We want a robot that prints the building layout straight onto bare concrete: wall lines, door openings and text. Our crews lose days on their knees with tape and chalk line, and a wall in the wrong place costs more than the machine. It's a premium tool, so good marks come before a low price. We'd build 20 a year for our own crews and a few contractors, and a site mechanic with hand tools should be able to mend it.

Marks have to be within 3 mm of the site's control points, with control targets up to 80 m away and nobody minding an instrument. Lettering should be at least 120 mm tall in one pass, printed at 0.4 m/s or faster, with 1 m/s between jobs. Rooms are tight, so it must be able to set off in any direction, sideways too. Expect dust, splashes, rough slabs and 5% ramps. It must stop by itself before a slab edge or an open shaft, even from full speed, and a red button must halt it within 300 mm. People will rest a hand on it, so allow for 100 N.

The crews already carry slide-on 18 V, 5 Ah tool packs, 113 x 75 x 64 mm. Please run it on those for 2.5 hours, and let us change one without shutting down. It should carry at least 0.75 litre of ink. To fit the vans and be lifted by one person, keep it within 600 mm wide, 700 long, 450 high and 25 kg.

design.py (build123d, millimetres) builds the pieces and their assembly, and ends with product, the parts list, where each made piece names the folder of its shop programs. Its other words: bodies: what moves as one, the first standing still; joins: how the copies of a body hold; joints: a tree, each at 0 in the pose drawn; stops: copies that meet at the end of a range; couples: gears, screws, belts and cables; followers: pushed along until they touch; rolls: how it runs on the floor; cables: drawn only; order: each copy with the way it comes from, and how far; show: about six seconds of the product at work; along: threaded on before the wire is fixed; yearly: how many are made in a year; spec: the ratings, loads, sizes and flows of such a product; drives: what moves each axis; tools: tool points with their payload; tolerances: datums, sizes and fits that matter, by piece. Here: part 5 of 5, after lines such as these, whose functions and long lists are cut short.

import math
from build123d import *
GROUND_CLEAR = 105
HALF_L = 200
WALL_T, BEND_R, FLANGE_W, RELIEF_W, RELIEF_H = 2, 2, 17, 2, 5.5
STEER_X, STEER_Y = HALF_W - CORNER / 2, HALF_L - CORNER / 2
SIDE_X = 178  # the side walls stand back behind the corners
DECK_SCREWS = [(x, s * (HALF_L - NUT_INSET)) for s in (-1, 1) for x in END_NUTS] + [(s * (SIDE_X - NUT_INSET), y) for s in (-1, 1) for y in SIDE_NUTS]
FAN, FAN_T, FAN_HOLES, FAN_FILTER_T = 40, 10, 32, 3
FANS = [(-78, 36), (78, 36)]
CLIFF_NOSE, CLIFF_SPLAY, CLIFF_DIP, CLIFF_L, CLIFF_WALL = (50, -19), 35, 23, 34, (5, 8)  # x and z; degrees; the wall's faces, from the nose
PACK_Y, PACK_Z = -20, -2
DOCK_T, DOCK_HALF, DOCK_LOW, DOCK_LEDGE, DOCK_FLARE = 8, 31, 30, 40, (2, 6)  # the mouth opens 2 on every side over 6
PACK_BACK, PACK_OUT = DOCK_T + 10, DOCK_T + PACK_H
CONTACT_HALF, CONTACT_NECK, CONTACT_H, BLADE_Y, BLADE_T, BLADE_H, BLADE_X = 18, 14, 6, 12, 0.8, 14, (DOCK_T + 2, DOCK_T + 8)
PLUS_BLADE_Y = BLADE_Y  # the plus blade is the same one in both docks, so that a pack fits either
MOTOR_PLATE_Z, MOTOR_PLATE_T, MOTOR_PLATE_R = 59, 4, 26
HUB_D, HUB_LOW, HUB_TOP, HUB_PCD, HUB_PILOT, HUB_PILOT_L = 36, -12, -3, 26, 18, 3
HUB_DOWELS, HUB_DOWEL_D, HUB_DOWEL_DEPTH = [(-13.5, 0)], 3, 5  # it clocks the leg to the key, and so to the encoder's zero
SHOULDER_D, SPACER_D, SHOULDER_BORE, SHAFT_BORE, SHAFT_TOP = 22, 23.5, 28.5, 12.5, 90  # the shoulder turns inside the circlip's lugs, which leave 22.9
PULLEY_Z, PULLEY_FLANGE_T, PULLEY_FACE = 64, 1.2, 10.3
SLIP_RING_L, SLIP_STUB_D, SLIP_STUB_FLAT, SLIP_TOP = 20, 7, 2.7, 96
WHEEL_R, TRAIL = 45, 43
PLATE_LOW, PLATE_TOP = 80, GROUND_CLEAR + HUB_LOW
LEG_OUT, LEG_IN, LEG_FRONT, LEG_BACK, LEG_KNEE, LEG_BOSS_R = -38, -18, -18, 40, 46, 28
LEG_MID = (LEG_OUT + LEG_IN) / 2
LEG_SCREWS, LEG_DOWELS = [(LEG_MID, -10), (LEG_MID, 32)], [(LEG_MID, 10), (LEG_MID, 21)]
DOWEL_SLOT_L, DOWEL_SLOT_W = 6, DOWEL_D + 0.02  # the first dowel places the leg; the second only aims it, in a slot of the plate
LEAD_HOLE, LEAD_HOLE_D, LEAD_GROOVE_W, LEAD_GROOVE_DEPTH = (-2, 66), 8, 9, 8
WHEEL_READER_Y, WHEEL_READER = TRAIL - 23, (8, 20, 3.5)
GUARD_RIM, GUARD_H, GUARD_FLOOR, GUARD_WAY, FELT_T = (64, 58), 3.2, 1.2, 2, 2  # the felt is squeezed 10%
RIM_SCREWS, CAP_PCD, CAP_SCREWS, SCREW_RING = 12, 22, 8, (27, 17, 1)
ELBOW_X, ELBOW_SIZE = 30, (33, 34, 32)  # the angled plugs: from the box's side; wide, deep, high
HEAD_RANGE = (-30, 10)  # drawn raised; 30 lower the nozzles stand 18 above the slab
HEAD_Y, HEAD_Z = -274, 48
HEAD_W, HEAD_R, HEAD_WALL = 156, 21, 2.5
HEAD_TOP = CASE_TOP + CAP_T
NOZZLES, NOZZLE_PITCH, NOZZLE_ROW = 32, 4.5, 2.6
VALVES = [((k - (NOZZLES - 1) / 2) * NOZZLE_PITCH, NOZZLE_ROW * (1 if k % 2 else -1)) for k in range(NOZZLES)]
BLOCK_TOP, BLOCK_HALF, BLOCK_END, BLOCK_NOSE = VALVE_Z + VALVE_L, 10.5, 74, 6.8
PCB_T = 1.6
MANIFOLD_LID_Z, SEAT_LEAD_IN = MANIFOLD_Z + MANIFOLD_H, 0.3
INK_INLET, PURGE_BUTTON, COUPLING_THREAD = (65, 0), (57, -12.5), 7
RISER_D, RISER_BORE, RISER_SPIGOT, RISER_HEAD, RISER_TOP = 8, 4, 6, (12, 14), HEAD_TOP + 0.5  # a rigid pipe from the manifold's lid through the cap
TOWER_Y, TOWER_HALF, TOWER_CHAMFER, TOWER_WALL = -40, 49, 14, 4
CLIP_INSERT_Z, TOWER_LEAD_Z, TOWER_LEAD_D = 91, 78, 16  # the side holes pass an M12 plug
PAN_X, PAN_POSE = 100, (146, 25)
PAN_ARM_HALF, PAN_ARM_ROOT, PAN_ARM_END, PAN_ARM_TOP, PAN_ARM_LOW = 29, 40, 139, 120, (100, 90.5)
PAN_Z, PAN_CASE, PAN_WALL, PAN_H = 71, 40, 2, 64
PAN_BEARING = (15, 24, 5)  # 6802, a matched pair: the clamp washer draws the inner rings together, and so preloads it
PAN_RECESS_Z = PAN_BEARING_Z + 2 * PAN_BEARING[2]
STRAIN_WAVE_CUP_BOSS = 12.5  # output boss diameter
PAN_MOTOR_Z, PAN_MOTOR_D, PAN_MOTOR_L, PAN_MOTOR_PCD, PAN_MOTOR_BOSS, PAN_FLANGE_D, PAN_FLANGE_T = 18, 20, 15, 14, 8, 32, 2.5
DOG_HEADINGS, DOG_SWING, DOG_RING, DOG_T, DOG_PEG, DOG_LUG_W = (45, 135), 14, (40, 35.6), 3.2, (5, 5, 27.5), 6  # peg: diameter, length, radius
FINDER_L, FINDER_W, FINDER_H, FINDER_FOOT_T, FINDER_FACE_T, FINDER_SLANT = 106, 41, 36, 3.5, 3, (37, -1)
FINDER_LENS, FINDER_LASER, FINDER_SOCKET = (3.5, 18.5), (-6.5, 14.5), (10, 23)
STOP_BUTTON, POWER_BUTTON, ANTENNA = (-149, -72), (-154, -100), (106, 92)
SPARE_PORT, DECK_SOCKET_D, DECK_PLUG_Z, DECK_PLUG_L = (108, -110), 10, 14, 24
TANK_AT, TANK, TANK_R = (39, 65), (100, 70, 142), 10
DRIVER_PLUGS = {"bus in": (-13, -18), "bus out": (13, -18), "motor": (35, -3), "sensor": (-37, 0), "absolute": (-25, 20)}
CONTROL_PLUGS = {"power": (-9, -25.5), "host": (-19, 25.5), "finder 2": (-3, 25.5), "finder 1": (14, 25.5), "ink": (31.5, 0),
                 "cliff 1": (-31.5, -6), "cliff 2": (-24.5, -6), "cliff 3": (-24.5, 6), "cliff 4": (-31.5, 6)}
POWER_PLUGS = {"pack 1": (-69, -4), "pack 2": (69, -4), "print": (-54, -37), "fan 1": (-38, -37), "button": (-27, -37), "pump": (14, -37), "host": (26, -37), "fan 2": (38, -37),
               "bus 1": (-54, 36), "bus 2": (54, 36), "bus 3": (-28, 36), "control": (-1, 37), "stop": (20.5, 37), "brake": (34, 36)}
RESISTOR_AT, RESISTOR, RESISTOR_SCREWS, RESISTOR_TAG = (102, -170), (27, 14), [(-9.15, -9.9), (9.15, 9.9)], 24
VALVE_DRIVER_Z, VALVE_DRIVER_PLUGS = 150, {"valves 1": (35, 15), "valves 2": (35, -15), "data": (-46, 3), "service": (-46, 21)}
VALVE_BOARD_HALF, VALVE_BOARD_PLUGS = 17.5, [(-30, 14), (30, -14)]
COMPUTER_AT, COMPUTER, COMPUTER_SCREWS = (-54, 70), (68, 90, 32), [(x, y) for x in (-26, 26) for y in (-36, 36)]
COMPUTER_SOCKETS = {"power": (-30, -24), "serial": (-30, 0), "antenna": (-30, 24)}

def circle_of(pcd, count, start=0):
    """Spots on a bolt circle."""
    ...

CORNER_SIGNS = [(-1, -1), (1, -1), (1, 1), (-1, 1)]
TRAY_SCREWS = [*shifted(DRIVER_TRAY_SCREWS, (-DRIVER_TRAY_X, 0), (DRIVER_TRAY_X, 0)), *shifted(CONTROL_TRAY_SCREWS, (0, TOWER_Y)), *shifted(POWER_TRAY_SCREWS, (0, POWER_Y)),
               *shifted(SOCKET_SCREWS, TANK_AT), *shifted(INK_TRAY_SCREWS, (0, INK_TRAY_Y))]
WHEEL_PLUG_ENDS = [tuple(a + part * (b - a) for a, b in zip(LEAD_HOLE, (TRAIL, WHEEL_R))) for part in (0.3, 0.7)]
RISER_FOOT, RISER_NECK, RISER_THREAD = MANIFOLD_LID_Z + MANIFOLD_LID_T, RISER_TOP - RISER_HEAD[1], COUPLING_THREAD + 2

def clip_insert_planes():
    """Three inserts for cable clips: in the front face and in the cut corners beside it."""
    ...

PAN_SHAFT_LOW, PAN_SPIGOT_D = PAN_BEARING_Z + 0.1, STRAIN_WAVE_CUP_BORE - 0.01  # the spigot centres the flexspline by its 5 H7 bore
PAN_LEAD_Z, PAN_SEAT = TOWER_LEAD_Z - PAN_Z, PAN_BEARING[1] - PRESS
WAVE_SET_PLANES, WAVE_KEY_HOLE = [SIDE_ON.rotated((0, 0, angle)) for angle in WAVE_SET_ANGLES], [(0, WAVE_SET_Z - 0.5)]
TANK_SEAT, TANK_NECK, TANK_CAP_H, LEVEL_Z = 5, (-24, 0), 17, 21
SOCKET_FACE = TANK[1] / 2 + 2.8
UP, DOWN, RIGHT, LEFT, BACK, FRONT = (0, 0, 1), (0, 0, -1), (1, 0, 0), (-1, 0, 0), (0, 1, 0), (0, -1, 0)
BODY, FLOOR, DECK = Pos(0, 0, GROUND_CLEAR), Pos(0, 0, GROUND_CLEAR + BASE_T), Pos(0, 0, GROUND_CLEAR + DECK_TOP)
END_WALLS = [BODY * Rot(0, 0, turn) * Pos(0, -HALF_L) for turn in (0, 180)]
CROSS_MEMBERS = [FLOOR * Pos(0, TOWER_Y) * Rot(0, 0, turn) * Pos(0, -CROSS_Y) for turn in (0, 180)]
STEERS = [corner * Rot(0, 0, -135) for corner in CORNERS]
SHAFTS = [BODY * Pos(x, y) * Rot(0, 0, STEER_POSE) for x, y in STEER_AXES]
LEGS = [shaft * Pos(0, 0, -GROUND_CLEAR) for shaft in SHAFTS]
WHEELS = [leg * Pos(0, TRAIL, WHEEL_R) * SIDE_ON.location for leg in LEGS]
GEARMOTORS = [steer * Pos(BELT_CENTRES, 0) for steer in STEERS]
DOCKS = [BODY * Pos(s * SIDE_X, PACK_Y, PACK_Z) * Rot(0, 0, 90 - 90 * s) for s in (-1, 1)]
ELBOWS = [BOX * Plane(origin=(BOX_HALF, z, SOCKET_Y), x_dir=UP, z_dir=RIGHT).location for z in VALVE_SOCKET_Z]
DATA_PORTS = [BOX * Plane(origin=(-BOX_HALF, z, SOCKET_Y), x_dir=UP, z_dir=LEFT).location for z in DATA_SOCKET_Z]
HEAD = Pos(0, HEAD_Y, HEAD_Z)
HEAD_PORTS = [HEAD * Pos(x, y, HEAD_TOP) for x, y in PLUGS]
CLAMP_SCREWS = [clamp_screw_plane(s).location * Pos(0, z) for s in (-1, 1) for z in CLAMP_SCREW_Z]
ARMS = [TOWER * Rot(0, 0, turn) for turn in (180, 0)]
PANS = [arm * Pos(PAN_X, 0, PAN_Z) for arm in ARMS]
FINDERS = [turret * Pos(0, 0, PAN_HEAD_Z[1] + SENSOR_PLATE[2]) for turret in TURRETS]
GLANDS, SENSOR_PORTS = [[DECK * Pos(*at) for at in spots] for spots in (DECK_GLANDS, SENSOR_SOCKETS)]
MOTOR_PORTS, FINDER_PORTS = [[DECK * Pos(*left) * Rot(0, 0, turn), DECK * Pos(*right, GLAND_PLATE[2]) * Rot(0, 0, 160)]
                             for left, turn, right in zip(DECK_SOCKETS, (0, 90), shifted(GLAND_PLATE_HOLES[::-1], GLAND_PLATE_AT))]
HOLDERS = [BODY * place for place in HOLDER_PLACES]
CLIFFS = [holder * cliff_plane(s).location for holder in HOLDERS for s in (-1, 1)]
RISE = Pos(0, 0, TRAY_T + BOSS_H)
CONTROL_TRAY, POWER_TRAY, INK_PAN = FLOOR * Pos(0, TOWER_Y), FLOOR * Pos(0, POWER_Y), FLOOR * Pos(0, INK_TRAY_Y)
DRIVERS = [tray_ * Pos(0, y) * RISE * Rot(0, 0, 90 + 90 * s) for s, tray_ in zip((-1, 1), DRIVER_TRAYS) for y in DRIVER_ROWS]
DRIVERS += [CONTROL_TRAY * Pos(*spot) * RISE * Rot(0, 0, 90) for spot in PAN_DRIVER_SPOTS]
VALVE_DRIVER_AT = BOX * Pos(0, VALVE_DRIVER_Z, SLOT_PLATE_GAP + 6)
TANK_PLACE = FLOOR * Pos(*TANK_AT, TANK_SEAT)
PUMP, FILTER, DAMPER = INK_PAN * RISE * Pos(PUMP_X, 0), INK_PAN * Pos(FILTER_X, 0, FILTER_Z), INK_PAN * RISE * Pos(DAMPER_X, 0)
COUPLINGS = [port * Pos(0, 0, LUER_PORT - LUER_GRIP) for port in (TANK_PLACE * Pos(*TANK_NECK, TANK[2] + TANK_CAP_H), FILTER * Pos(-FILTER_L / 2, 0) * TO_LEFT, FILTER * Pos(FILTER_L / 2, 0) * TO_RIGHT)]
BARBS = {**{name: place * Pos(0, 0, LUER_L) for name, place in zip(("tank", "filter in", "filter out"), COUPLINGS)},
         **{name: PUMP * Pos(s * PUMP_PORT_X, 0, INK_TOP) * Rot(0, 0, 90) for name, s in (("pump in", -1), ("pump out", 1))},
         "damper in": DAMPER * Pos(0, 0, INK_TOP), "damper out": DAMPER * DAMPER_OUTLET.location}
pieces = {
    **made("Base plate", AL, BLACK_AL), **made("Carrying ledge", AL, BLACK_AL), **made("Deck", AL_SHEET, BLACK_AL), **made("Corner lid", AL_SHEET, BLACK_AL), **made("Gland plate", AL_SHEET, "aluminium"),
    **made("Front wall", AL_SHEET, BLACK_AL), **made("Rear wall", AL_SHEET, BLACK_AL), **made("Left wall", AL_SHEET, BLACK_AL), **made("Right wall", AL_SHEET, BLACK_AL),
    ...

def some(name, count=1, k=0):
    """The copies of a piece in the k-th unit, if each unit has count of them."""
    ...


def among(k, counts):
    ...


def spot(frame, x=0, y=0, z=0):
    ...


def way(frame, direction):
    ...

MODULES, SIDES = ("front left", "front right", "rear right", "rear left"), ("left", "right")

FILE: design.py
IN_LEG = {"Steering shaft": 1, "Steering bearing inner ring": 2, "Bearing spacer": 1, "V-ring seal": 1, "Steering key": 1, "Steering pulley": 1, "Steering locknut": 1, "Steering encoder ring": 1,
          "Slip ring rotor": 1, "Steering plate": 1, "Steering plate screw, thread lock": 4, "Wheel leg": 1, "Leg screw, thread lock": 2, "Leg dowel": 2, "Leg cover": 1, "Leg cover screw": 2, "Wheel encoder reader": 1,
          "Wheel reader screw": 2, "Axle": 1, "Axle set screw, thread lock": 2, "Axle lead sleeve": 1, "Plate lead bush": 1, "Leg lead bush": 1, "Wheel plug": 1,
          "Stator key": 1, "Hub motor stator": 1, "Hub motor winding": 1, "Wheel bearing inner ring": 2, "Axle washer": 1, "Axle screw, thread lock": 1,
          "Pulley spacer": 1, "Steering plate dowel": 1, "Encoder guard": 1, "Encoder guard screw": 2, "Encoder felt ring": 1}
IN_WHEEL = {"Rotor cup": 1, "Hub motor magnet rotor": 1, "Wheel bearing outer ring": 2, "Wheel cover": 1, "Wheel cover screw, thread lock": 4, "Wheel encoder ring": 1, "Tyre": 1, "Motor sleeve": 1,
            "Wheel wave washer": 1, "Sleeve retainer": 1, "Retainer screw, thread lock": RIM_SCREWS, "Hub cap": 1, "Hub cap ring": 1, "Hub cap screw, thread lock": CAP_SCREWS}
IN_PINION = {"Steering gearmotor shaft": 1, "Motor pulley": 1, "Pulley set screw, thread lock": 1}
FINDER_PARTS = {"Rangefinder housing": 1, "Rangefinder rear cover": 1, "Rangefinder face": 1, "Rangefinder lens": 1, "Rangefinder laser window": 1, "Rangefinder lead boot": 1}
IN_TURRET = {"Pan shaft": 1, "Pan bearing inner ring": 2, "Pan encoder rotor": 1, "Pan clamp washer": 1, "Flexspline": 1, "Flexspline screw, thread lock": 6, "Sensor plate": 1, "Sensor plate screw": 4, "Rangefinder screw": 4,
             "Pan stop pin": 1, **FINDER_PARTS}
IN_PAN_ROTOR = {"Pan motor shaft": 1, "Wave generator": 1, "Wave generator set screw, thread lock": 2}
IN_HEAD = {"Head clamp": 1, "Clamp bar": 1, "Clamp screw, thread lock": 4, "Clamp nut": 4, "Head case": 1, "Nozzle block": 1, "Nozzle block screw": 4, "Ink valve": NOZZLES, "Valve board": 1, "Manifold spacer": 4, "Ink manifold": 1,
           "Seal plate": 1, "Valve O-ring": NOZZLES, "Manifold dowel": 2, "Purge button nut": 1,
           "Manifold gasket": 1, "Manifold lid": 1, "Manifold screw, thread lock": 6, "Valve stack screw, thread lock": 4, "Ink riser": 1, "Head cap": 1, "Head cap screw": 4, "Head post": 1, "Head post screw, thread lock": 1,
           "Head socket": 2, "Head socket screw": 8, "Head plug": 2, "Head plug ring": 2, "Ink coupling": 1, "Purge button": 1}
bodies = {"frame": ["Base plate-1"], "print head": among(0, IN_HEAD)}
joints = [{"name": "head height", "type": "slide", "on": "frame", "moves": "print head", "at": spot(HEAD), "axis": UP, "range": HEAD_RANGE, "holds_by": ["Height screw washer-1", "Head clamp-1"]}]
stops = [{"joint": "head height", "at": at, "between": ["Head clamp-1", screw]} for at, screw in zip(HEAD_RANGE, ("Height screw-2", "Height screw-1"))]
couples, drives, followers = [], [], []
for k, name in enumerate(MODULES):
    bodies |= {f"{name} leg": among(k, IN_LEG), f"{name} wheel": among(k, IN_WHEEL), f"{name} pinion": among(k, IN_PINION)}
    # The wheels trail their steering axes, and slip rings let them steer without end: so the robot can start in any direction.
    joints += [{"name": f"{name} steering", "type": "hinge", "on": "frame", "moves": f"{name} leg", "at": spot(SHAFTS[k]), "axis": UP},
               {"name": f"{name} wheel", "type": "hinge", "on": f"{name} leg", "moves": f"{name} wheel", "at": spot(WHEELS[k]), "axis": way(WHEELS[k], UP)},
               {"name": f"{name} steering motor", "type": "hinge", "on": "frame", "moves": f"{name} pinion", "at": spot(GEARMOTORS[k], z=PULLEY_Z), "axis": UP}]
    couples += [{"follows": f"{name} steering motor", "drive": f"{name} steering", "between": [f"Motor pulley-{k + 1}", f"Steering pulley-{k + 1}"], "belt": f"Steering belt-{k + 1}"}]
    drives += [{"joint": f"{name} steering", "by": [f"Steering gearmotor-{k + 1}", f"Steering gearmotor shaft-{k + 1}"], "rated": 2.3, "peak": 4, "speed": 240},  # 26 x 2.4 = 62 to 1
               {"joint": f"{name} wheel", "by": [f"Hub motor stator-{k + 1}", f"Hub motor magnet rotor-{k + 1}"], "rated": 0.5, "peak": 1.5, "speed": 1440}]
for k, name in enumerate(SIDES):
    bodies |= {f"{name} turret": among(k, IN_TURRET), f"{name} pan rotor": among(k, IN_PAN_ROTOR), f"{name} stop dog": some("Pan stop dog", 1, k)}
    joints += [{"name": f"{name} pan", "type": "hinge", "on": "frame", "moves": f"{name} turret", "at": spot(PANS[k], z=PAN_RECESS_Z), "axis": UP, "range": [-180, 180]},
               {"name": f"{name} pan motor", "type": "hinge", "on": "frame", "moves": f"{name} pan rotor", "at": spot(PANS[k], z=PAN_MOTOR_Z), "axis": UP},
               {"name": f"{name} pan stop", "type": "hinge", "on": "frame", "moves": f"{name} stop dog", "at": spot(PANS[k], z=PAN_H + DOG_T / 2), "axis": UP, "range": [-DOG_SWING, DOG_SWING]}]
    stops += [{"joint": f"{name} pan stop", "at": at, "between": [f"Pan stop dog-{k + 1}", f"Pan case-{k + 1}"]} for at in (-DOG_SWING, DOG_SWING)]
    followers += [{"joint": f"{name} pan stop", "between": [f"Pan stop dog-{k + 1}", f"Pan stop pin-{k + 1}"], "pushed": True}]
    couples += [{"follows": f"{name} pan motor", "drive": f"{name} pan", "ratio": -100, "between": [f"Wave generator-{k + 1}", f"Flexspline-{k + 1}"], "unit": True}]
    drives += [{"joint": f"{name} pan", "by": [f"Pan motor-{k + 1}", f"Pan motor shaft-{k + 1}"], "rated": 0.5, "peak": 1.2, "speed": 90}]

# ================================================================ joins
WALLS = ["Front wall-1", "Rear wall-1", "Left wall-1", "Right wall-1"]
HOUSINGS = ["Corner housing-1", "Mirrored corner housing-1", "Corner housing-2", "Mirrored corner housing-2"]
SIDE_INSERTS = (1, 2, 3, 0)  # each corner's share of the side walls' inserts


def each(how, host, guests):
    return [[guest, host, how] for guest in guests]


joins = [*each("press", "Front wall-1", some("Slotted plate nut", 4)), *each("press", "Slotted plate-1", some("Valve driver standoff", 4) + some("Carrier nut", 2)),
         *each("press", "Head carrier-1", some("Carrier insert", 4)), *each("press", "Tower-1", some("Tower insert", 11)),
         *each("solder", "Valve board-1", some("Ink valve", NOZZLES)),
         ["Ink tank-1", "Tank socket-1", "rests"], ["Ink level sensor-1", "Tank socket-1", "glue"], ["Ink filter-1", "Ink tray-1", "snap"], ["Ink riser-1", "Manifold lid-1", "solder"],
         *each("press", "Rear wall-1", some("Vent hood nut", 2)), *each("press", "Nozzle block-1", some("Manifold dowel", 2)), *each("press", "Tower-1", some("Tower grommet", 2)),
         *each("glue", "Base plate-1", some("Base lead bush", 4)), *each("glue", "Deck-1", ["Tank collar-1", *some("Seam strip", 4)])]
for k in range(4):
    n = k + 1
    joins += [*each("press", HOUSINGS[k], some("End wall insert", 8, k) + some("Side wall insert", 2, SIDE_INSERTS[k]) + some("Lid insert", 2, k)),
              [f"Encoder felt ring-{n}", f"Encoder guard-{n}", "glue"], [f"Wheel bearing outer ring-{2 * n}", f"Rotor cup-{n}", "press"],
              [f"Steering encoder ring-{n}", f"Steering pulley-{n}", "glue"], [f"Slip ring rotor-{n}", f"Steering shaft-{n}", "glue"],
              [f"Hub motor magnet rotor-{n}", f"Rotor cup-{n}", "glue"], [f"Tyre-{n}", f"Rotor cup-{n}", "glue"], [f"Wheel encoder ring-{n}", f"Wheel cover-{n}", "glue"],
              [f"Axle lead sleeve-{n}", f"Axle-{n}", "glue"], [f"Plate lead bush-{n}", f"Steering plate-{n}", "glue"], [f"Leg lead bush-{n}", f"Wheel leg-{n}", "glue"]]
for k in range(2):
    n = k + 1
    joins += [*each("press", WALLS[k], some("End wall nut", 3, k)), *each("press", WALLS[k + 2], some("Side wall nut", 2, k) + some("Dock nut", 4, k)),
              *each("press", f"Cross member-{n}", some("Cross member nut", 4, k)), *each("press", f"Pan end cap-{n}", some("Pan end cap insert", 4, k)),
              [f"Dock contact block-{n}", f"Battery dock-{n}", "glue"], [f"Battery latch-{n}", f"Battery dock-{n}", "snap"], [f"Pan encoder rotor-{n}", f"Pan shaft-{n}", "glue"],
              [f"Pan lead bush-{n}", f"Pan case-{n}", "glue"], *each("press", f"Pan bearing block-{n}", some("Pan bearing outer ring", 2, k)),
              [f"Pan stop pin-{n}", f"Sensor plate-{n}", "press"], *each("clamp", f"Cross member-{n}", some("Window edge strip", 2, k))]

# ================================================================ order of assembly
def put(names, direction=None, travel=40, frame=Location()):
    return {"put": [names] if isinstance(names, str) else names, **({"from": way(frame, direction), "travel": travel} if direction else {})}


def group(name, *steps):
    return {"group": name, "steps": list(steps)}


def bearing(name, n):
    return [f"{name} bearing outer ring-{n}", f"{name} bearing inner ring-{n}"]


def module_steps(k):
    n, wheel, leg, steer = k + 1, WHEELS[k], LEGS[k], STEERS[k]
    one, many = lambda name: f"{name}-{n}", lambda name, count: some(name, count, k)
    return [
        group(f"wheel cover {n}", put(one("Wheel cover")), put(one("Wheel wave washer"), UP, 15, wheel), put(bearing("Wheel", 2 * n - 1), UP, 15, wheel), put(one("Wheel encoder ring"), DOWN, 10, wheel)),
        group(f"rotor {n}", put(one("Rotor cup")), put(bearing("Wheel", 2 * n), DOWN, 45, wheel), put(one("Hub motor magnet rotor"), DOWN, 35, wheel), put(one("Tyre"), DOWN, 30, wheel),
              put(one("Motor sleeve"), UP, 30, wheel), put(one("Sleeve retainer"), UP, 10, wheel), put(many("Retainer screw, thread lock", RIM_SCREWS), UP, 15, wheel)),
        group(f"hub motor {n}", put(one("Axle")), put(f"@wheel cover {n}", UP, 50, wheel), put([one("Stator key"), one("Axle lead sleeve")], RIGHT, 10, wheel), put([one("Hub motor stator"), one("Hub motor winding")], UP, 40, wheel),
              put(f"@rotor {n}", UP, 50, wheel), put(many("Wheel cover screw, thread lock", 4), DOWN, 15, wheel), put(one("Axle washer"), UP, 15, wheel), put(one("Axle screw, thread lock"), UP, 20, wheel),
              put(one("Hub cap"), UP, 10, wheel), put(one("Hub cap ring"), UP, 10, wheel), put(many("Hub cap screw, thread lock", CAP_SCREWS), UP, 15, wheel)),
        group(f"leg {n}", put(one("Wheel leg")), put(many("Leg dowel", 2), UP, 20), put(one("Steering plate"), UP, 20), put(many("Leg screw, thread lock", 2), UP, 30),
              put(one("Wheel encoder reader"), RIGHT, 10, leg), put(many("Wheel reader screw", 2), RIGHT, 12, leg), put(one("Leg lead bush"), RIGHT, 10, leg), put(one("Plate lead bush"), DOWN, 10),
              put(one("Encoder guard"), RIGHT, 10, leg), put(many("Encoder guard screw", 2), RIGHT, 12, leg), put(one("Encoder felt ring"), RIGHT, 10, leg), put(one("Steering plate dowel"), UP, 12)),
        group(f"steering shaft {n}", put(one("Steering shaft")), put(one("V-ring seal"), UP, 100)),
        group(f"gearmotor {n}", put(one("Motor plate")), put([one("Steering gearmotor"), one("Steering gearmotor shaft")], DOWN, 35), put(many("Gearmotor screw, thread lock", 4), UP, 20)),
        group(f"slip ring arm {n}", put(one("Slip ring arm")), put(one("Steering encoder reader"), DOWN, 10), put(many("Steering reader screw", 2), UP, 12)),
        group(f"steering {n}", put(one("Bearing cartridge")), put(bearing("Steering", 2 * n), DOWN, 70), put([one("Bearing spacer"), one("Outer bearing spacer")], DOWN, 60), put(bearing("Steering", 2 * n - 1), DOWN, 20),
              put(one("Circlip"), DOWN, 10), put(f"@gearmotor {n}", UP, 70), put(many("Motor plate screw", 4), UP, 20), put(f"@steering shaft {n}", DOWN, 100), put(one("Pulley spacer"), UP, 40),
              put(one("Steering key"), RIGHT, 10, leg), put(one("Steering pulley"), UP, 40), put(one("Motor pulley"), UP, 30), {"put": [one("Steering belt")], "in_place": "wound"}, put(one("Pulley set screw, thread lock"), RIGHT, 12, steer),
              put(one("Steering encoder ring"), UP, 25), put(one("Steering locknut"), UP, 15), put([one("Slip ring rotor"), one("Slip ring stator")], UP, 30), put(many("Slip ring standoff", 2), UP, 15),
              put(f"@slip ring arm {n}", UP, 25), put(many("Slip ring arm screw", 2), UP, 15)),
        put(f"@steering {n}", UP, 40), put(many("Cartridge screw, thread lock", 4), DOWN, 20), put(f"@leg {n}", DOWN, 20), put(many("Steering plate screw, thread lock", 4), DOWN, 25), put(f"@hub motor {n}", UP, 60, wheel),
        put(f"Axle set screw, thread lock-{2 * n - 1}", RIGHT, 20, wheel), put(f"Axle set screw, thread lock-{2 * n}", FRONT, 20, wheel), put(one("Wheel plug"), LEFT, 12, leg),
        put(one("Leg cover"), LEFT, 10, leg), put(many("Leg cover screw", 2), LEFT, 12, leg)]


def housing_steps(k):
    sx, sy = CORNER_SIGNS[k]
    return [group(f"corner {k + 1}", put(HOUSINGS[k]), put(some("End wall insert", 8, k), (0, sy, 0), 10), put(some("Side wall insert", 2, SIDE_INSERTS[k]), (sx, 0, 0), 25), put(some("Lid insert", 2, k), UP, 10)),
            put(f"@corner {k + 1}", UP, 115)]


def holder_steps(k):
    sensors = [step for n in (2 * k + 1, 2 * k + 2) for place in [CLIFFS[n - 1]] for step in (
        put(f"Cliff sensor nut-{2 * n}", UP, 8, place), put(f"Cliff sensor-{n}", DOWN, 35, place), put(f"Cliff sensor nut-{2 * n - 1}", DOWN, 10, place))]
    return [put(f"Base lead bush-{k + 1}", DOWN, 10), group(f"cliff sensors {k + 1}", put(f"Cliff sensor holder-{k + 1}"), *sensors),
            put(f"@cliff sensors {k + 1}", DOWN, 20), put(some("Cliff holder screw", 2, k), DOWN, 35)]


def side_steps(k):
    n, out, inward = k + 1, (LEFT, RIGHT)[k], (RIGHT, LEFT)[k]
    return [group(f"dock {n}", put(f"Battery dock-{n}"), put([f"Dock contact block-{n}", *some("Dock contact blade", 2, k)], out, 25)),
            group(f"side {n}", put(WALLS[k + 2]), put(some("Side wall nut", 2, k), DOWN, 8), put(some("Dock nut", 4, k), inward, 8), put(f"@dock {n}", out, 15), put(some("Dock screw", 4, k), out, 20)),
            put(f"@side {n}", out, 40), put(some("Side wall screw", 6, k), out, 20),
            put(f"Carrying ledge-{n}", DOWN, 25), put(some("Carrying ledge screw, thread lock", 4, k), DOWN, 20)]


def pan_steps(k):
    n, pan = k + 1, PANS[k]
    one, many = lambda name: f"{name}-{n}", lambda name, count: some(name, count, k)
    return [
        group(f"pan motor {n}", put(one("Pan motor flange")), put([one("Pan motor"), one("Pan motor shaft")], DOWN, 20), put(many("Pan motor screw", 3), UP, 20),
              put(one("Wave generator"), UP, 15), *[put(screw, plane.z_dir, 20, pan) for screw, plane in zip(many("Wave generator set screw, thread lock", 2), WAVE_SET_PLANES)]),
        group(f"pan shaft {n}", put(one("Pan shaft")), put(one("Pan encoder rotor"), DOWN, 20)),
        group(f"pan core {n}", put(one("Pan bearing block")), put(bearing("Pan", 2 * n - 1), UP, 25), put(bearing("Pan", 2 * n), UP, 20), put(one("Pan encoder stator"), UP, 15), put(many("Pan encoder screw", 3), UP, 15),
              put(f"@pan shaft {n}", UP, 25), put(one("Pan clamp washer"), DOWN, 25), put(one("Flexspline"), DOWN, 25), put(many("Flexspline screw, thread lock", 6), DOWN, 30), put(one("Circular spline"), DOWN, 15),
              put(f"@pan motor {n}", DOWN, 15), put(many("Spline screw", 6), DOWN, 35)),
        group(f"pan cap {n}", put(one("Pan end cap")), put(some("Pan end cap insert", 2, 2 * k), FRONT, 10, pan), put(some("Pan end cap insert", 2, 2 * k + 1), BACK, 10, pan)),
        group(f"pan drive {n}", put(one("Pan case")), put(f"@pan core {n}", UP, 70), put(f"@pan cap {n}", DOWN, 25),
              put(some("Pan case screw", 4, 2 * k), FRONT, 12, pan), put(some("Pan case screw", 4, 2 * k + 1), BACK, 12, pan)),
        put(one("Turret arm"), RIGHT, 35, pan), put(many("Turret arm screw, thread lock", 4), UP, 20), put(f"@pan drive {n}", DOWN, 55), put(many("Pan mount screw", 2), RIGHT, 35, pan), put(one("Pan lead bush"), LEFT, 6, pan),
        put(one("Tower grommet"), RIGHT, 8, pan), put(one("Pan stop dog"), UP, 15), group(f"sensor plate {n}", put(one("Sensor plate")), put(one("Pan stop pin"), DOWN, 10)),
        put(f"@sensor plate {n}", UP, 10), put(many("Sensor plate screw", 4), UP, 15), put(among(k, FINDER_PARTS), UP, 20), put(many("Rangefinder screw", 4), UP, 50)]


order = [
    put("Base plate-1"), put([*some("Driver tray", 2), "Control tray-1"], UP, 20), put(some("Tray screw", 6), UP, 20),
    put([*some("Axis driver board", 10), "Controller board-1"], UP, 20), put([*some("Driver board screw", 20), *some("Controller screw", 4)], UP, 20),
    *[step for k in range(4) for step in module_steps(k)], *[step for k in range(4) for step in holder_steps(k)],
    *[step for k in range(2) for step in (
        group(f"cross member {k + 1}", put(f"Cross member-{k + 1}"), put(some("Cross member nut", 2, 2 * k), UP, 8), put(some("Cross member nut", 2, 2 * k + 1), DOWN, 8),
              {"put": some("Window edge strip", 2, k), "in_place": "threaded"}),  # pushed onto the edge bit by bit
        {"put": [f"@cross member {k + 1}"], "path": [way(CROSS_MEMBERS[k], (0, -11, 0)), [0, 0, 110]]})],
    put(some("Cross member screw", 4), DOWN, 20),
    put(["Power tray-1", "Tank socket-1", "Ink tray-1"], UP, 100), put(some("Tray screw", len(TRAY_SCREWS))[6:], UP, 50), put("Ink level sensor-1", UP, 90),
    put("Power board-1", UP, 20), put(some("Power board screw", 4), UP, 20), put("Brake resistor-1", UP, 20), put(some("Brake resistor screw", 2), UP, 20),
    put("Computer-1", UP, 60), put(some("Computer screw", 4), DOWN, 20),
    group("pump", put("Ink pump-1"), put(["Hose clamp-4", "Hose clamp-5"], UP, 12)), group("damper", put("Ink damper-1"), put("Hose clamp-6", UP, 12), put("Hose clamp-7", UP, 12, BARBS["damper out"])),
    *[group(f"coupling {k + 1}", put(f"Hose coupling-{k + 1}"), put(f"Hose clamp-{k + 1}", UP, 12, place)) for k, place in enumerate(COUPLINGS)],
    *[put(name, UP, 40) for name in ("@pump", "@damper", "Ink filter-1")], put(some("Ink foot screw", 4), UP, 20), put("@coupling 2", LEFT, 8), put("@coupling 3", RIGHT, 8),
    *[step for k in range(4) for step in housing_steps(k)],
    group("front", put("Front wall-1"), put(some("End wall nut", 3), DOWN, 8), put(some("Slotted plate nut", 4), BACK, 8), put(some("Fan filter", 2), BACK, 10),
          put(["Fan frame-1", "Fan impeller-1"], BACK, 15), put(["Fan frame-2", "Fan impeller-2"], BACK, 15), put(some("Fan screw", 8), FRONT, 15)),
    put("@front", FRONT, 40), put(some("End wall screw", 20), FRONT, 15),
    group("rear", put("Rear wall-1"), put(some("End wall nut", 3, 1), DOWN, 8), put(some("Vent hood nut", 2), FRONT, 8),
          put("Vent filter mat-1", BACK, 10), put("Vent hood-1", BACK, 15), put(some("Vent hood screw", 2), BACK, 20)),
    put("@rear", BACK, 40), put(some("End wall screw", 20, 1), BACK, 15),
    group("slotted plate", put("Slotted plate-1"), put(some("Valve driver standoff", 4) + some("Carrier nut", 2), BACK, 12), put(some("Box standoff", 4), FRONT, 12),
          put("Valve driver board-1", FRONT, 35), put(some("Valve driver screw", 4), FRONT, 15)),
    put(some("Slotted plate spacer", 4), FRONT, 10), put("@slotted plate", FRONT, 20), put(some("Slotted plate screw", 4), FRONT, 20),
    group("driver box", put("Driver box-1"), put(some("Box socket", 2), RIGHT, 15), put(some("Box socket nut", 2), LEFT, 12), put(some("Data socket", 2), LEFT, 15), put(some("Data socket nut", 2), RIGHT, 12)),
    put("@driver box", FRONT, 40), put(some("Box screw", 2), FRONT, 12),
    group("carrier", put("Head carrier-1"), put(some("Carrier insert", 2), LEFT, 12), put(some("Carrier insert", 2, 1), RIGHT, 12)), put("@carrier", FRONT, 45), put(some("Carrier screw, thread lock", 2), FRONT, 55),
    put(some("Column screw, thread lock", 2), FRONT, 25),
    group("manifold lid", put("Manifold lid-1"), put("Ink riser-1", UP, 10)),
    group("manifold", put("Ink manifold-1"), put(some("Valve O-ring", NOZZLES), DOWN, 5), put("Manifold gasket-1", UP, 10), put("@manifold lid", UP, 10), put(some("Manifold screw, thread lock", 6), UP, 15)),
    group("cap", put("Head cap-1"), put("Head post-1", UP, 10), put("Head post screw, thread lock-1", DOWN, 20), put(some("Head socket", 2), UP, 20), put(some("Head socket screw", 8), UP, 25),
          put("Purge button-1", UP, 25), put("Purge button nut-1", DOWN, 20)),
    # The sockets' leads hang out of the case's lower end, and are plugged onto the valve board before the case goes over it.
    group("head case", put("Head case-1"), put("@cap", UP, 25), put(some("Head cap screw", 4), UP, 45)),
    group("print head", put("Nozzle block-1"), put(some("Manifold dowel", 2), UP, 12), put(some("Ink valve", NOZZLES), UP, 30), put("Valve board-1", UP, 20), put(some("Manifold spacer", 4), UP, 15),
          put("Seal plate-1", UP, 15), put("@manifold", UP, 15), put(some("Valve stack screw, thread lock", 4), UP, 35), put("@head case", UP, 100), put(some("Nozzle block screw", 4), DOWN, 15),
          put("Ink coupling-1", UP, 15)),
    put("Head clamp-1", FRONT, 20), put(some("Height screw washer", 2), LEFT, 10), put(some("Height screw washer", 2, 1), RIGHT, 10), put(some("Height screw", 2), LEFT, 18), put(some("Height screw", 2, 1), RIGHT, 18),
    put("@print head", UP, 100), put("Clamp bar-1", FRONT, 20),
    *[step for k in (0, 1) for step in (put(some("Clamp screw, thread lock", 2, k), DOWN, 35, CLAMP_SCREWS[2 * k]), put(some("Clamp nut", 2, k), UP, 12, CLAMP_SCREWS[2 * k]))],
    *[step for n in (1, 2) for step in (put([f"Head plug-{n}", f"Head plug ring-{n}"], UP, 20), put([f"Angled plug-{n}", f"Angled plug ring-{n}"], RIGHT, 20))], put(["Data plug-1", "Service socket cap-1"], LEFT, 15),
    group("gland plate", put("Gland plate-1"), put(["Pan motor socket-2", "Rangefinder socket-2"], UP, 12), put(["Deck socket nut-2", "Deck socket nut-4"], DOWN, 10)),
    group("deck", put("Deck-1"), put(some("Seam strip", 4), DOWN, 5), put("Tank collar-1", UP, 5), put("@gland plate", UP, 12), put(some("Gland plate screw", 2), UP, 12),
          put([*some("Cable gland", 3), "Blanking plug-1", "Pan motor socket-1", "Rangefinder socket-1", *some("Pan sensor socket", 2)], UP, 12),
          put([*some("Gland nut", 4), "Deck socket nut-1", "Deck socket nut-3", *some("Pan sensor socket nut", 2)], DOWN, 10),
          put(["Emergency stop body-1", "Emergency stop head-1"], UP, 40), put(["Power button body-1", "Power button cap-1"], UP, 25), put("Antenna-1", UP, 15),
          put(["Emergency stop nut-1", "Power button nut-1", "Antenna nut-1"], DOWN, 35)),
    # The side walls close the body last: the deck's leads are plugged, and fuses and drivers are reached later, through the open sides.
    put("@deck", UP, 45), put(some("Deck screw", 6), UP, 15), *side_steps(0), *side_steps(1), put(some("Deck screw", len(DECK_SCREWS))[6:], UP, 15),
    put(some("Corner lid", 4), UP, 10), put(some("Lid screw", 8), UP, 15), put("Filter hatch-1", UP, 10), put(some("Filter hatch screw", 4), UP, 12),
    # The tower is built and wired on the bench; its six leads end in plugs for the deck's sockets.
    group("tower", put("Tower-1"), put(some("Tower insert", 4), DOWN, 12), put(some("Tower insert", 4, 1), UP, 12), *[put(f"Tower insert-{9 + i}", UP, 12, plane.location) for i, plane in enumerate(clip_insert_planes())],
          put("Tower foot-1", DOWN, 15), put(some("Tower screw", 4), DOWN, 25), put("Tower top-1", UP, 15), put(some("Tower top screw", 4), UP, 20), *pan_steps(0), *pan_steps(1)),
    put(some("Pan sensor plug", 2), UP, 15), put("@tower", UP, 50), put(some("Tower foot screw", 4), UP, 25), put(some("Pan motor plug", 2) + some("Rangefinder plug", 2), UP, 10),
    put(["Ink tank-1", "Tank cap-1"], UP, 110), put("@coupling 1", UP, 12), put(["Battery pack-1", "Battery latch-1"], UP, 85), put(["Battery pack-2", "Battery latch-2"], UP, 85)]


# ================================================================ cables and hoses
BEND_RATIO, LAY, CORD = 3.1, 32, 3.4  # bend radius in diameters; pitch and cord of a twisted lead
GREY, DARK, RED, YELLOW, HOSE = "#5c6166 rubber", "black rubber", "red plastic", "yellow plastic", "#4a5054 rubber"
PLUG_IN = PCB_T + 5.4  # a lead ends in its plug, this far over the board's underside


def laid(d, *corners):
    """Marks (point, direction) of a lead that runs straight from corner to corner."""
    points = [Vector(corner) for corner in corners]
    runs = [(b - a).normalized() for a, b in zip(points, points[1:])]
    marks = [(points[0], runs[0])]
    for corner, a, b in zip(points[1:], runs, runs[1:]):
        reach = BEND_RATIO * d * math.tan(math.radians(a.get_angle(b)) / 2)
        marks += [(corner - a * reach, a), (corner + b * reach, b)]
    return [*marks, (points[-1], runs[-1])]


def draped(before, spots, after):
    """Marks of a lead that hangs through spots between two laid stretches."""
    points = [before[-1][0], *map(Vector, spots), after[0][0]]
    return [*before, *[(p, ((p - a).normalized() + (b - p).normalized()).normalized()) for a, p, b in zip(points, points[1:], points[2:])], *after]


def twisted(marks, side):
    """Marks, a quarter turn apart, of one of two cords that wind round each other."""
    path = Wire([Edge.make_bezier(p, p + a * (q - p).length / 3, q - b * (q - p).length / 3, q) for (p, a), (q, b) in zip(marks, marks[1:])])
    steps, out, cord = round(4 * path.length / LAY), Vector(0, 0, side), []
    for k in range(steps + 1):
        along = path % (k / steps)
        out = along.cross(out).normalized()
        cord.append((path @ (k / steps) + out * CORD / 2, (along + along.cross(out) * math.pi * CORD / LAY).normalized()))
    return cord


def cable(d, marks, finish=DARK, carrier="frame", carried=0):
    """The first marks ride on the carrier, the rest on the frame."""
    return {"d": d, "finish": finish, "through": [[carrier if k < carried else "frame", [round(v, 2) for v in p], [round(v, 3) for v in a]] for k, (p, a) in enumerate(marks)]}


def lead(d, *corners, finish=DARK, body="frame"):
    return cable(d, laid(d, *corners), finish, body, 2 * len(corners))


def over(height, start, *spots_and_end):
    """Corners of a lead that leaves start upright, runs at a height by way of spots, and meets its end upright."""
    *spots, end = spots_and_end
    return [start, *[(p[0], p[1], height) for p in (start, *spots, end)], end]


def plugs(board, places):
    return lambda name, x=0, y=0: spot(board, places[name][0] + x, places[name][1] + y, PLUG_IN)


power, control, valve_driver = plugs(POWER_TRAY * RISE, POWER_PLUGS), plugs(CONTROL_TRAY * RISE, CONTROL_PLUGS), plugs(VALVE_DRIVER_AT, VALVE_DRIVER_PLUGS)
driver = [plugs(board, DRIVER_PLUGS) for board in DRIVERS]
computer = {name: spot(FLOOR * Pos(*COMPUTER_AT), x, y, COMPUTER[2] + 5) for name, (x, y) in COMPUTER_SOCKETS.items()}
gland_tops = [spot(gland, z=17) for gland in GLANDS]
BUS_Z, STEER_LEAD_Z, WHEEL_LEAD_Z, READER_LEAD_Z, PACK_LEAD_Z, HOSE_Z, SLIP_LEAD_Z = 147, 153, 159, 164, 164, 177, 207  # the loom's layers

# Rails, all on the power board:
#   PACK 1, PACK 2   18 V from each pack over 2.5 mm2 and XT60, 20 A fuse and ideal diode each: one pack carries the robot (15.8 A with every motor at its rating) while the other is changed
#   VBUTTON          18 V, 0.5 A fuse: the power button and the coil of K1, which drops when the packs fall to 15.2 V
#   VLOGIC           18 V through relay K1, on three fuses: computer 0.7 A (2 A); controller with its sensors 0.5 A (1.5 A); the drivers' logic, relay coils and 5 V for the fans 0.5 A (2 A)
#   VDRIVE           18 V, 13 A rated, held under 18 A by the controller, through the 30 A relays K2 and K3 in series, each held by one NC contact of the stop button: bus 1 (left) and bus 2 (right),
#                    10 A fuse each, bus 3 (pans), 3 A fuse. K2 closes only at a reset and then holds itself; it feeds K3's coil, and charges the rail through 22 ohm before K3 closes. The controller reads the volts behind
#                    each, and doesn't start on a welded contact. Above 22.7 V a chopper puts the braking energy (14 J, 150 W at most) into the brake resistor
#   RUN              18 V, on one 0.5 A fuse with K3's coil, on only while K2 is closed and K3 is held: the brake relays and the bridges' enable on all axis drivers
#   VINK             18 V, 2 A fuse, behind K2 and K3: pump 0.25 A, valve driver 0.9 A
# Loads and sensors; each axis driver gives 2.8 A, 5 A peak, and the bus cables (2 x 1.3 mm2, CAN, RUN, VLOGIC) loop from driver to driver:
#   hub motor (1 A, 3 A peak), its Hall sensors and wheel encoder  -> axle, leg, steering shaft, slip ring -> drivers 2, 6, 7, 3, plugs "motor" and "sensor"
#   steering gearmotor (2 A) with its encoder -> drivers 1, 5, 8, 4, plugs "motor" and "sensor"; the steering encoder (SSI) -> their plug "absolute"
#   pan motor (0.5 A) over an M8 socket; its Hall sensors and the pan encoder (SSI) over an M12 socket under the tower -> drivers 9, 10
#   rangefinders (M8 sockets), eight cliff sensors, ink pressure, ink level, computer (serial) -> controller; antenna -> computer
#   stop button, power button, brake resistor, two fans, pump, controller, computer -> power board; print lead (VINK, CAN, trigger) -> valve driver
#   32 valves and the purge button -> head sockets, two 19-core cables -> valve driver
# Without RUN (emergency stop, flat packs, switched off) a relay on each driver shorts its motor's phases: the wheels then stop the robot from full speed within 0.25 m.
# It parks with its wheels steered crosswise.
cables = [lead(5, *over(BUS_Z, power("bus 1"), driver[0]("bus in")), finish=GREY), lead(5, *over(BUS_Z, power("bus 2"), (104, -99), driver[4]("bus in")), finish=GREY),
          lead(5, *over(BUS_Z, power("bus 3"), driver[8]("bus in")), finish=GREY),
          *[lead(5, *over(BUS_Z, driver[k]("bus out"), driver[k + 1]("bus in")), finish=GREY) for k in (0, 1, 2, 4, 5, 6)],
          lead(5, *over(BUS_Z, driver[8]("bus out"), (-12, -28), (20, -55), driver[9]("bus in")), finish=GREY),
          lead(4, *over(155, power("control"), (-24, -93), control("power")), finish=GREY),
          lead(3.5, *over(169, spot(DECK, *STOP_BUTTON, -31), (-96, -99), (-10, -102), power("stop")), finish=RED),
          lead(2.5, *over(183, spot(DECK, *POWER_BUTTON, -19), (-95, -100), power("button"))),
          lead(3, *over(174, power("host"), (-50, -104), (-50, 20), computer["power"]), finish=RED), lead(3, *over(161, control("host"), (-38, 30), computer["serial"]), finish=GREY),
          lead(1.8, *over(197, spot(DECK, *ANTENNA, -9), (88, 110), (-60, 110), computer["antenna"])),
          *[lead(1.6, *over(184, spot(PUMP, x + 24, -8, 25.5), (x - 62, 24), (x - 18, x - 104), power("pump", x, x)), finish=finish) for x, finish in ((-1, RED), (1, DARK))],
          lead(2.5, *over(191, spot(DAMPER, 24, 0, 25), (97, 104), (97, 0), control("ink", y=2))),
          lead(2.5, *over(154, spot(FLOOR * Pos(*TANK_AT), 0, -SOCKET_FACE - 3, LEVEL_Z + 6), (44, -20), control("ink", y=-2))),
          *[lead(2.2, *over(z, spot(FLOOR * Pos(*RESISTOR_AT), s * (RESISTOR_TAG - 2), 0, RESISTOR[1] / 2), (76, -152), power("brake", 2 * s)), finish=RED) for s, z in ((-1, 155), (1, 158))]]
for k, (z, by) in enumerate(((162, [(-36, -104)]), (170, [(0, 0)]), (170, [(-22, 176), (-20, 20)]), (167, [(-70, 0)]))):
    for s, sensor in zip((-1, 1), CLIFFS[2 * k:]):
        under = [spot(HOLDERS[k], s * x, y, depth) for x, y, depth in ((1.2, -29, -12), (1.2, 0, -12))]
        cables += [lead(2, spot(sensor, z=CLIFF_L - 1), spot(sensor, z=CLIFF_L + 4), under[0], *over(z + s, under[1], *by, control(f"cliff {k + 1}", y=2 * s)))]
for k, s in enumerate((-1, 1)):
    fan = spot(END_WALLS[0], FANS[k][0] - s * (FAN / 2 - 0.5), WALL_T + FAN_FILTER_T + 8, FANS[k][1] + 5)
    inlet = power(f"fan {k + 1}")
    cables += [lead(2, fan, (*inlet[:2], fan[2]), inlet)]
    for pole, finish in ((1, RED), (-1, DARK)):
        blade = [spot(DOCKS[k], x, PLUS_BLADE_Y * pole, DOCK_LEDGE + CONTACT_H / 2) for x in (-7, -15)]
        inlet, level = power(f"pack {k + 1}", y=3.6 * pole), PACK_LEAD_Z - 1.6 * pole
        cables += [lead(3, *blade, (s * 144, PACK_Y, level), (s * 92, PACK_Y - 25, level), (s * 92, -100, level), (*inlet[:2], level), inlet, finish=finish)]

# Wheel modules: the leads of the leg end on the slip ring's rotor, and go on from its stator.
for k, ((sx, sy), steer, wheel) in enumerate(zip(CORNER_SIGNS, (0, 4, 7, 3), (1, 5, 6, 2))):
    corner = lambda x, y, z=0: (sx * x, sy * y, z)
    in_leg = lambda *corners: [spot(LEGS[k], *p) for p in corners]
    rotor, stator, groove, body = GROUND_CLEAR + SHAFT_TOP - SLIP_RING_L + 1, GROUND_CLEAR + SLIP_TOP - 1, LEG_OUT + 2.5, f"{MODULES[k]} leg"
    for s, finish in ((-1, YELLOW), (1, DARK)):  # phases; Hall sensors
        axle, hole = WHEEL_R + 1.05 * s, LEAD_HOLE[1] + 1.05 * s
        upper, lower = [(groove, y, z + 1.05 * s) for y, z in WHEEL_PLUG_ENDS]
        cables += [lead(2, *in_leg((-1.6, TRAIL + 19, axle), (0, TRAIL - 0.5, axle), (groove, TRAIL - 0.5, axle), lower), finish=finish, body=body),
                   lead(2, *in_leg(upper, (groove, LEAD_HOLE[0], hole), (-1.05 * s, LEAD_HOLE[0], hole), (-1.05 * s, LEAD_HOLE[0], rotor)), finish=finish, body=body)]
    reader = (LEG_IN + GUARD_WAY / 2, WHEEL_READER_Y)
    cables += [lead(1.8, *in_leg((*reader, WHEEL_R + 9), (*reader, 73), (reader[0], 1, 73), (0, 1, 73), (0, 1, rotor)), finish=RED, body=body)]
    for s, down, level, plug, finish in ((-1, corner(122, 120, SLIP_LEAD_Z), corner(108, 90, WHEEL_LEAD_Z), "motor", YELLOW), (1, corner(138, 120, SLIP_LEAD_Z), corner(134, 90, WHEEL_LEAD_Z), "sensor", DARK)):
        end = driver[wheel](plug)
        cables += [lead(2, corner(STEER_X + s, STEER_Y - s, stator), corner(STEER_X + s, STEER_Y - s, SLIP_LEAD_Z), down, level, (*end[:2], WHEEL_LEAD_Z), end, finish=finish)]
    motor, encoder = [spot(GEARMOTORS[k], 23.2, s * sx * sy * 4, MOTOR_PLATE_Z - 37) for s in (-1, 1)]
    end = driver[steer]("absolute")
    cables += [lead(3, *over(STEER_LEAD_Z, motor, driver[steer]("motor")), finish=YELLOW), lead(2.5, *over(STEER_LEAD_Z, encoder, driver[steer]("sensor"))),
               lead(2, spot(STEERS[k], 28, 0, 88), spot(STEERS[k], 42, 0, 88), corner(144, 116, GROUND_CLEAR + 88), (*end[:2], READER_LEAD_Z), end, finish=RED)]

# Turrets: each rangefinder's lead hangs in a loop that follows the pan; the left pan motor's spare length lies round the tower.
FINDER_LOOPS = [[(-147, -106, 377), (-132, -115, 371), (-116, -111, 363), (-96, -108, 350), (-80, -103, 331), (-62, -98, 321), (-45, -92, 328), (-31, -76, 340), (-14, -52, 346), (-16, -15, 343), (-36, 18, 322), (-52, 48, 298), (-68, 82, 268), (-75, 86, 240)],
                [(64, 44, 378), (47, 34, 373), (48, 8, 366), (48, -24, 348), (32, -47, 341), (5, -43, 343), (3, -14, 342), (24, 17, 322), (48, 20, 282), (68, 2, 267), (86, -34, 253), (100, -61, 238)]]
PAN_COIL = [(x, TOWER_Y + y, 226 + 0.4 * k) for k, (x, y) in enumerate(2 * circle_of(130, 12, 270))]
PAN_LOOPS = [[(-94, -58, 250), (-68, -88, 232), (-35, -101, 226), *PAN_COIL[:19]], [(101, -43, 246)]]
for k, s in enumerate((-1, 1)):
    pan, pan_driver = PANS[k], driver[8 + k]
    socket = [spot(FINDERS[k], FINDER_SOCKET[0], FINDER_L / 2 + y, FINDER_SOCKET[1]) for y in (14, 16)]
    finder_boot, motor_boot = [laid(0, *[spot(port, DECK_PLUG_L + x, 0, DECK_PLUG_Z) for x in (1, -2)]) for port in (FINDER_PORTS[k], MOTOR_PORTS[k])]
    path = draped(laid(0, *socket), FINDER_LOOPS[k], finder_boot)
    for side, finish in ((1, DARK), (-1, "#2fa356 plastic")):
        cord = twisted(path, side)
        cables += [cable(CORD, cord[:7] + cord[12:], finish, f"{SIDES[k]} turret", 7)]
    cables += [cable(4.5, draped(laid(0, spot(pan, z=PAN_MOTOR_Z - PAN_MOTOR_L), spot(pan, z=-8)), PAN_LOOPS[k], motor_boot)),
               lead(3, *over(183, spot(FINDER_PORTS[k], z=-9), *([(-56, 22)], [(100, -10), (60, -10)])[k], control(f"finder {2 - k}"))),
               lead(3, *over((152, 174)[k], spot(MOTOR_PORTS[k], z=-9), pan_driver("motor")), finish=YELLOW)]
    for y, plug, start in ((-1, "sensor", [(-PAN_MOTOR_D / 2, -1, PAN_LEAD_Z)]), (1, "absolute", [(-16.95, 1, PAN_RECESS_Z + 1), (-16.95, 1, PAN_LEAD_Z - 1)])):  # Hall sensors; encoder
        cables += [lead(1.5, *[spot(pan, *p) for p in (*start, (-PAN_CASE / 2 - 3, y, start[-1][2]))]),
                   lead(2, *over(196 + y, spot(SENSOR_PORTS[k], 0, -2 * y, -6), pan_driver(plug)))]
    # Both go on in one sheath, with a loop in the tower that lets it be lifted off its plugs.
    loop = [(PAN_X - PAN_CASE / 2, 0, TOWER_LEAD_Z), (36, 0, TOWER_LEAD_Z), (10, 26, TOWER_LEAD_Z), (-20, 26, TOWER_LEAD_Z), (-20, 34, 22), (13, 34, 22), (13, 30, 60)]
    cables += [lead(4, *[spot(ARMS[k], *p) for p in loop], *[spot(SENSOR_PORTS[k], z=z) for z in (60, 39)])]

# Print head: its two valve cables and the ink line hang in loops that follow its height.
VALVE_LOOPS = [[(-42, -274, 254), (-53, -276, 273), (-71, -280, 289), (-96, -286, 296), (-118, -294, 287), (-129, -304, 265), (-126, -314, 236), (-112, -324, 200), (-84, -332, 168), (-48, -338, 143), (-8, -340, 127),
                (30, -338, 122), (67, -326, 127), (95, -302, 143), (109, -277, 163)],
               [(32, -275, 257), (21, -280, 281), (0, -288, 302), (-28, -297, 309), (-53, -304, 299), (-67, -310, 274), (-68, -314, 240), (-59, -317, 198), (-36, -319, 157), (-7, -320, 120), (24, -320, 97), (56, -315, 89),
                (87, -301, 93), (106, -279, 105)]]
for k, (port, elbow) in enumerate(zip(HEAD_PORTS, ELBOWS)):
    gland = [spot(elbow, ELBOW_SIZE[1] / 2 + out, 0, ELBOW_X + ELBOW_SIZE[0] / 2) for out in (15, 9)]
    x, y = VALVE_BOARD_PLUGS[k]
    end = valve_driver(f"valves {k + 1}")
    cables += [cable(10, draped(laid(0, spot(port, z=80), spot(port, z=94)), VALVE_LOOPS[k], laid(0, *gland)), GREY, "print head", 8),
               lead(4.5, spot(port, z=-9), spot(port, z=-27), *[spot(HEAD, *p) for p in ((-x / 2, -y, 67), (-x / 2, y, 48), (x, y, 48), (x, y, BLOCK_TOP + PLUG_IN))], finish=GREY, body="print head"),  # 80 to spare
               lead(3.2, spot(elbow, 4, 0, -6), (end[0], -HALF_L - 29, end[2]), end, finish=GREY)]
for port, name in zip(DATA_PORTS, ("data", "service")):
    end = valve_driver(name)
    cables += [lead(2, spot(port, 2, 0, -6), (end[0], -HALF_L - 25, end[2]), end)]
cables += [cable(5, draped(laid(0, spot(DATA_PORTS[0], z=42), spot(DATA_PORTS[0], z=50)), [(-135, -222, 171), (-148, -219, 195), (-153, -214, 224), (-145, -198, 246), (-128, -164, 253), (-98, -124, 253)],
                           laid(5, *over(160, gland_tops[1], power("print")))), GREY),
           *[lead(1.2, *over(HEAD_Z + HEAD_TOP - drop, spot(HEAD * Pos(*PURGE_BUTTON), 0, y, HEAD_TOP - 11), spot(port, 6, -6, -9)), body="print head") for port, y, drop in zip(HEAD_PORTS, (-1, 1), (17, 15))]]

# Ink: tank, pump, filter, damper, coupling, manifold; hose 6 x 4, drawn solid like the cables
hose_end = {name: spot(place, z=0.5) for name, place in BARBS.items()}
under_deck = spot(GLANDS[0])
cables += [lead(6, *over(320, hose_end["tank"], spot(GLANDS[2]))[:-1], *over(188, spot(GLANDS[2]), hose_end["pump in"])[1:], finish=HOSE),
           *[lead(6, hose_end[a], (*hose_end[a][:2], hose_end[b][2]), hose_end[b], finish=HOSE) for a, b in (("pump out", "filter in"), ("damper in", "filter out"))],
           cable(6, draped(laid(0, spot(HEAD, *INK_INLET, RISER_TOP + 32), spot(HEAD, *INK_INLET, RISER_TOP + 41)),
                           [(62, -271, 198), (51, -259, 222), (28, -243, 244), (-11, -215, 264), (-52, -184, 277), (-80, -163, 277), (-96, -151, 258)],
                           laid(6, gland_tops[0], (*under_deck[:2], HOSE_Z + 10), (-100, -40, HOSE_Z), (-100, 84, HOSE_Z), (-45, 118, HOSE_Z - 10), spot(BARBS["damper out"], z=56), hose_end["damper out"])), HOSE, "print head", 4)]

# ================================================================ product
steer_all = lambda angle: {f"{name} steering": angle for name in MODULES}
dowel_holes = lambda spots, z: [{"at": [x, y, z], "size": "H7", "position": 0.02} for x, y in spots]
slot_flanks = [{"at": [LEG_MID + s * DOWEL_SLOT_W / 2, LEG_DOWELS[1][1], PLATE_LOW + 4], "place": 0.01} for s in (-1, 1)]

tolerances = {name: {"general": "ISO 2768-mK", "datums": [datum], "features": features} for name, datum, features in (
    ("Steering plate", [LEG_MID, 0, PLATE_LOW], dowel_holes(LEG_DOWELS[:1], PLATE_LOW + 4) + slot_flanks + dowel_holes(HUB_DOWELS, PLATE_TOP - 2)),
    ("Wheel leg", [LEG_MID, 0, PLATE_LOW], dowel_holes(LEG_DOWELS, PLATE_LOW - 4)),
    ("Steering shaft", [HUB_PCD / 2, 0, HUB_LOW], dowel_holes(HUB_DOWELS, HUB_LOW + 2)),
    ("Pan shaft", [0, PAN_BEARING[0] / 2 + 1, PAN_RECESS_Z], [{"at": [0, STRAIN_WAVE_CUP_BOSS / 2, PAN_SHAFT_LOW], "place": 0.03}]))}  # the washer meets the bearings before the shaft's end
product = {
    "name": "Construction layout marking robot",
    "yearly": 20,
    "pieces": pieces,
    "bodies": bodies,
    "joins": joins,
    "joints": joints,
    "stops": stops,
    "followers": followers,
    "couples": couples,
    "drives": drives,
    "rolls": {"along": way(LEGS[0], FRONT), "wheels": [[f"{name} wheel", f"Tyre-{k + 1}"] for k, name in enumerate(MODULES)]},
    "tools": [{"on": "Tank socket-1", "at": spot(TANK_PLACE), "payload_kg": 0.9}],  # all that it carries is its ink
    "cables": cables,
    "tolerances": tolerances,
    "order": order,
    "show": [{"move": {"head height": -28, "left pan": 35, "right pan": -25}, "seconds": 1.3},
             {"move": {"roll": 450, "left pan": 15, "right pan": 5}, "seconds": 2},
             {"move": {**steer_all(180), "left pan": 60, "right pan": 50}, "seconds": 1.5},
             {"move": {**steer_all(360), "left pan": 0, "right pan": 0, "head height": 0}, "seconds": 1.5}],
    "spec": {"grams": 18000, "volts": 18, "watts": 60, "run_hours": 2.5, "size": [2 * (SIDE_X + PACK_OUT), None, None],
             "flows": [{"of": "ink", "bar": 1.7, "in": spot(HEAD, *INK_INLET, RISER_NECK), "out": spot(HEAD, VALVES[1][0], 0, MANIFOLD_LID_Z - 3), "bore": 2}],  # riser to the far end of the manifold
             "loads": [{"on": "Head case-1", "newtons": 135, "way": BACK, "at": spot(HEAD, 0, -HEAD_R, 20)},  # the four wheels' peak push against an obstacle
                       {"on": "Turret arm-2", "newtons": 100, "way": DOWN, "at": spot(ARMS[1], PAN_ARM_END - 5, 0, PAN_ARM_TOP)},  # a hand leans on it
                       {"in": "Ink manifold-1", "bar": 1.7}]},
}
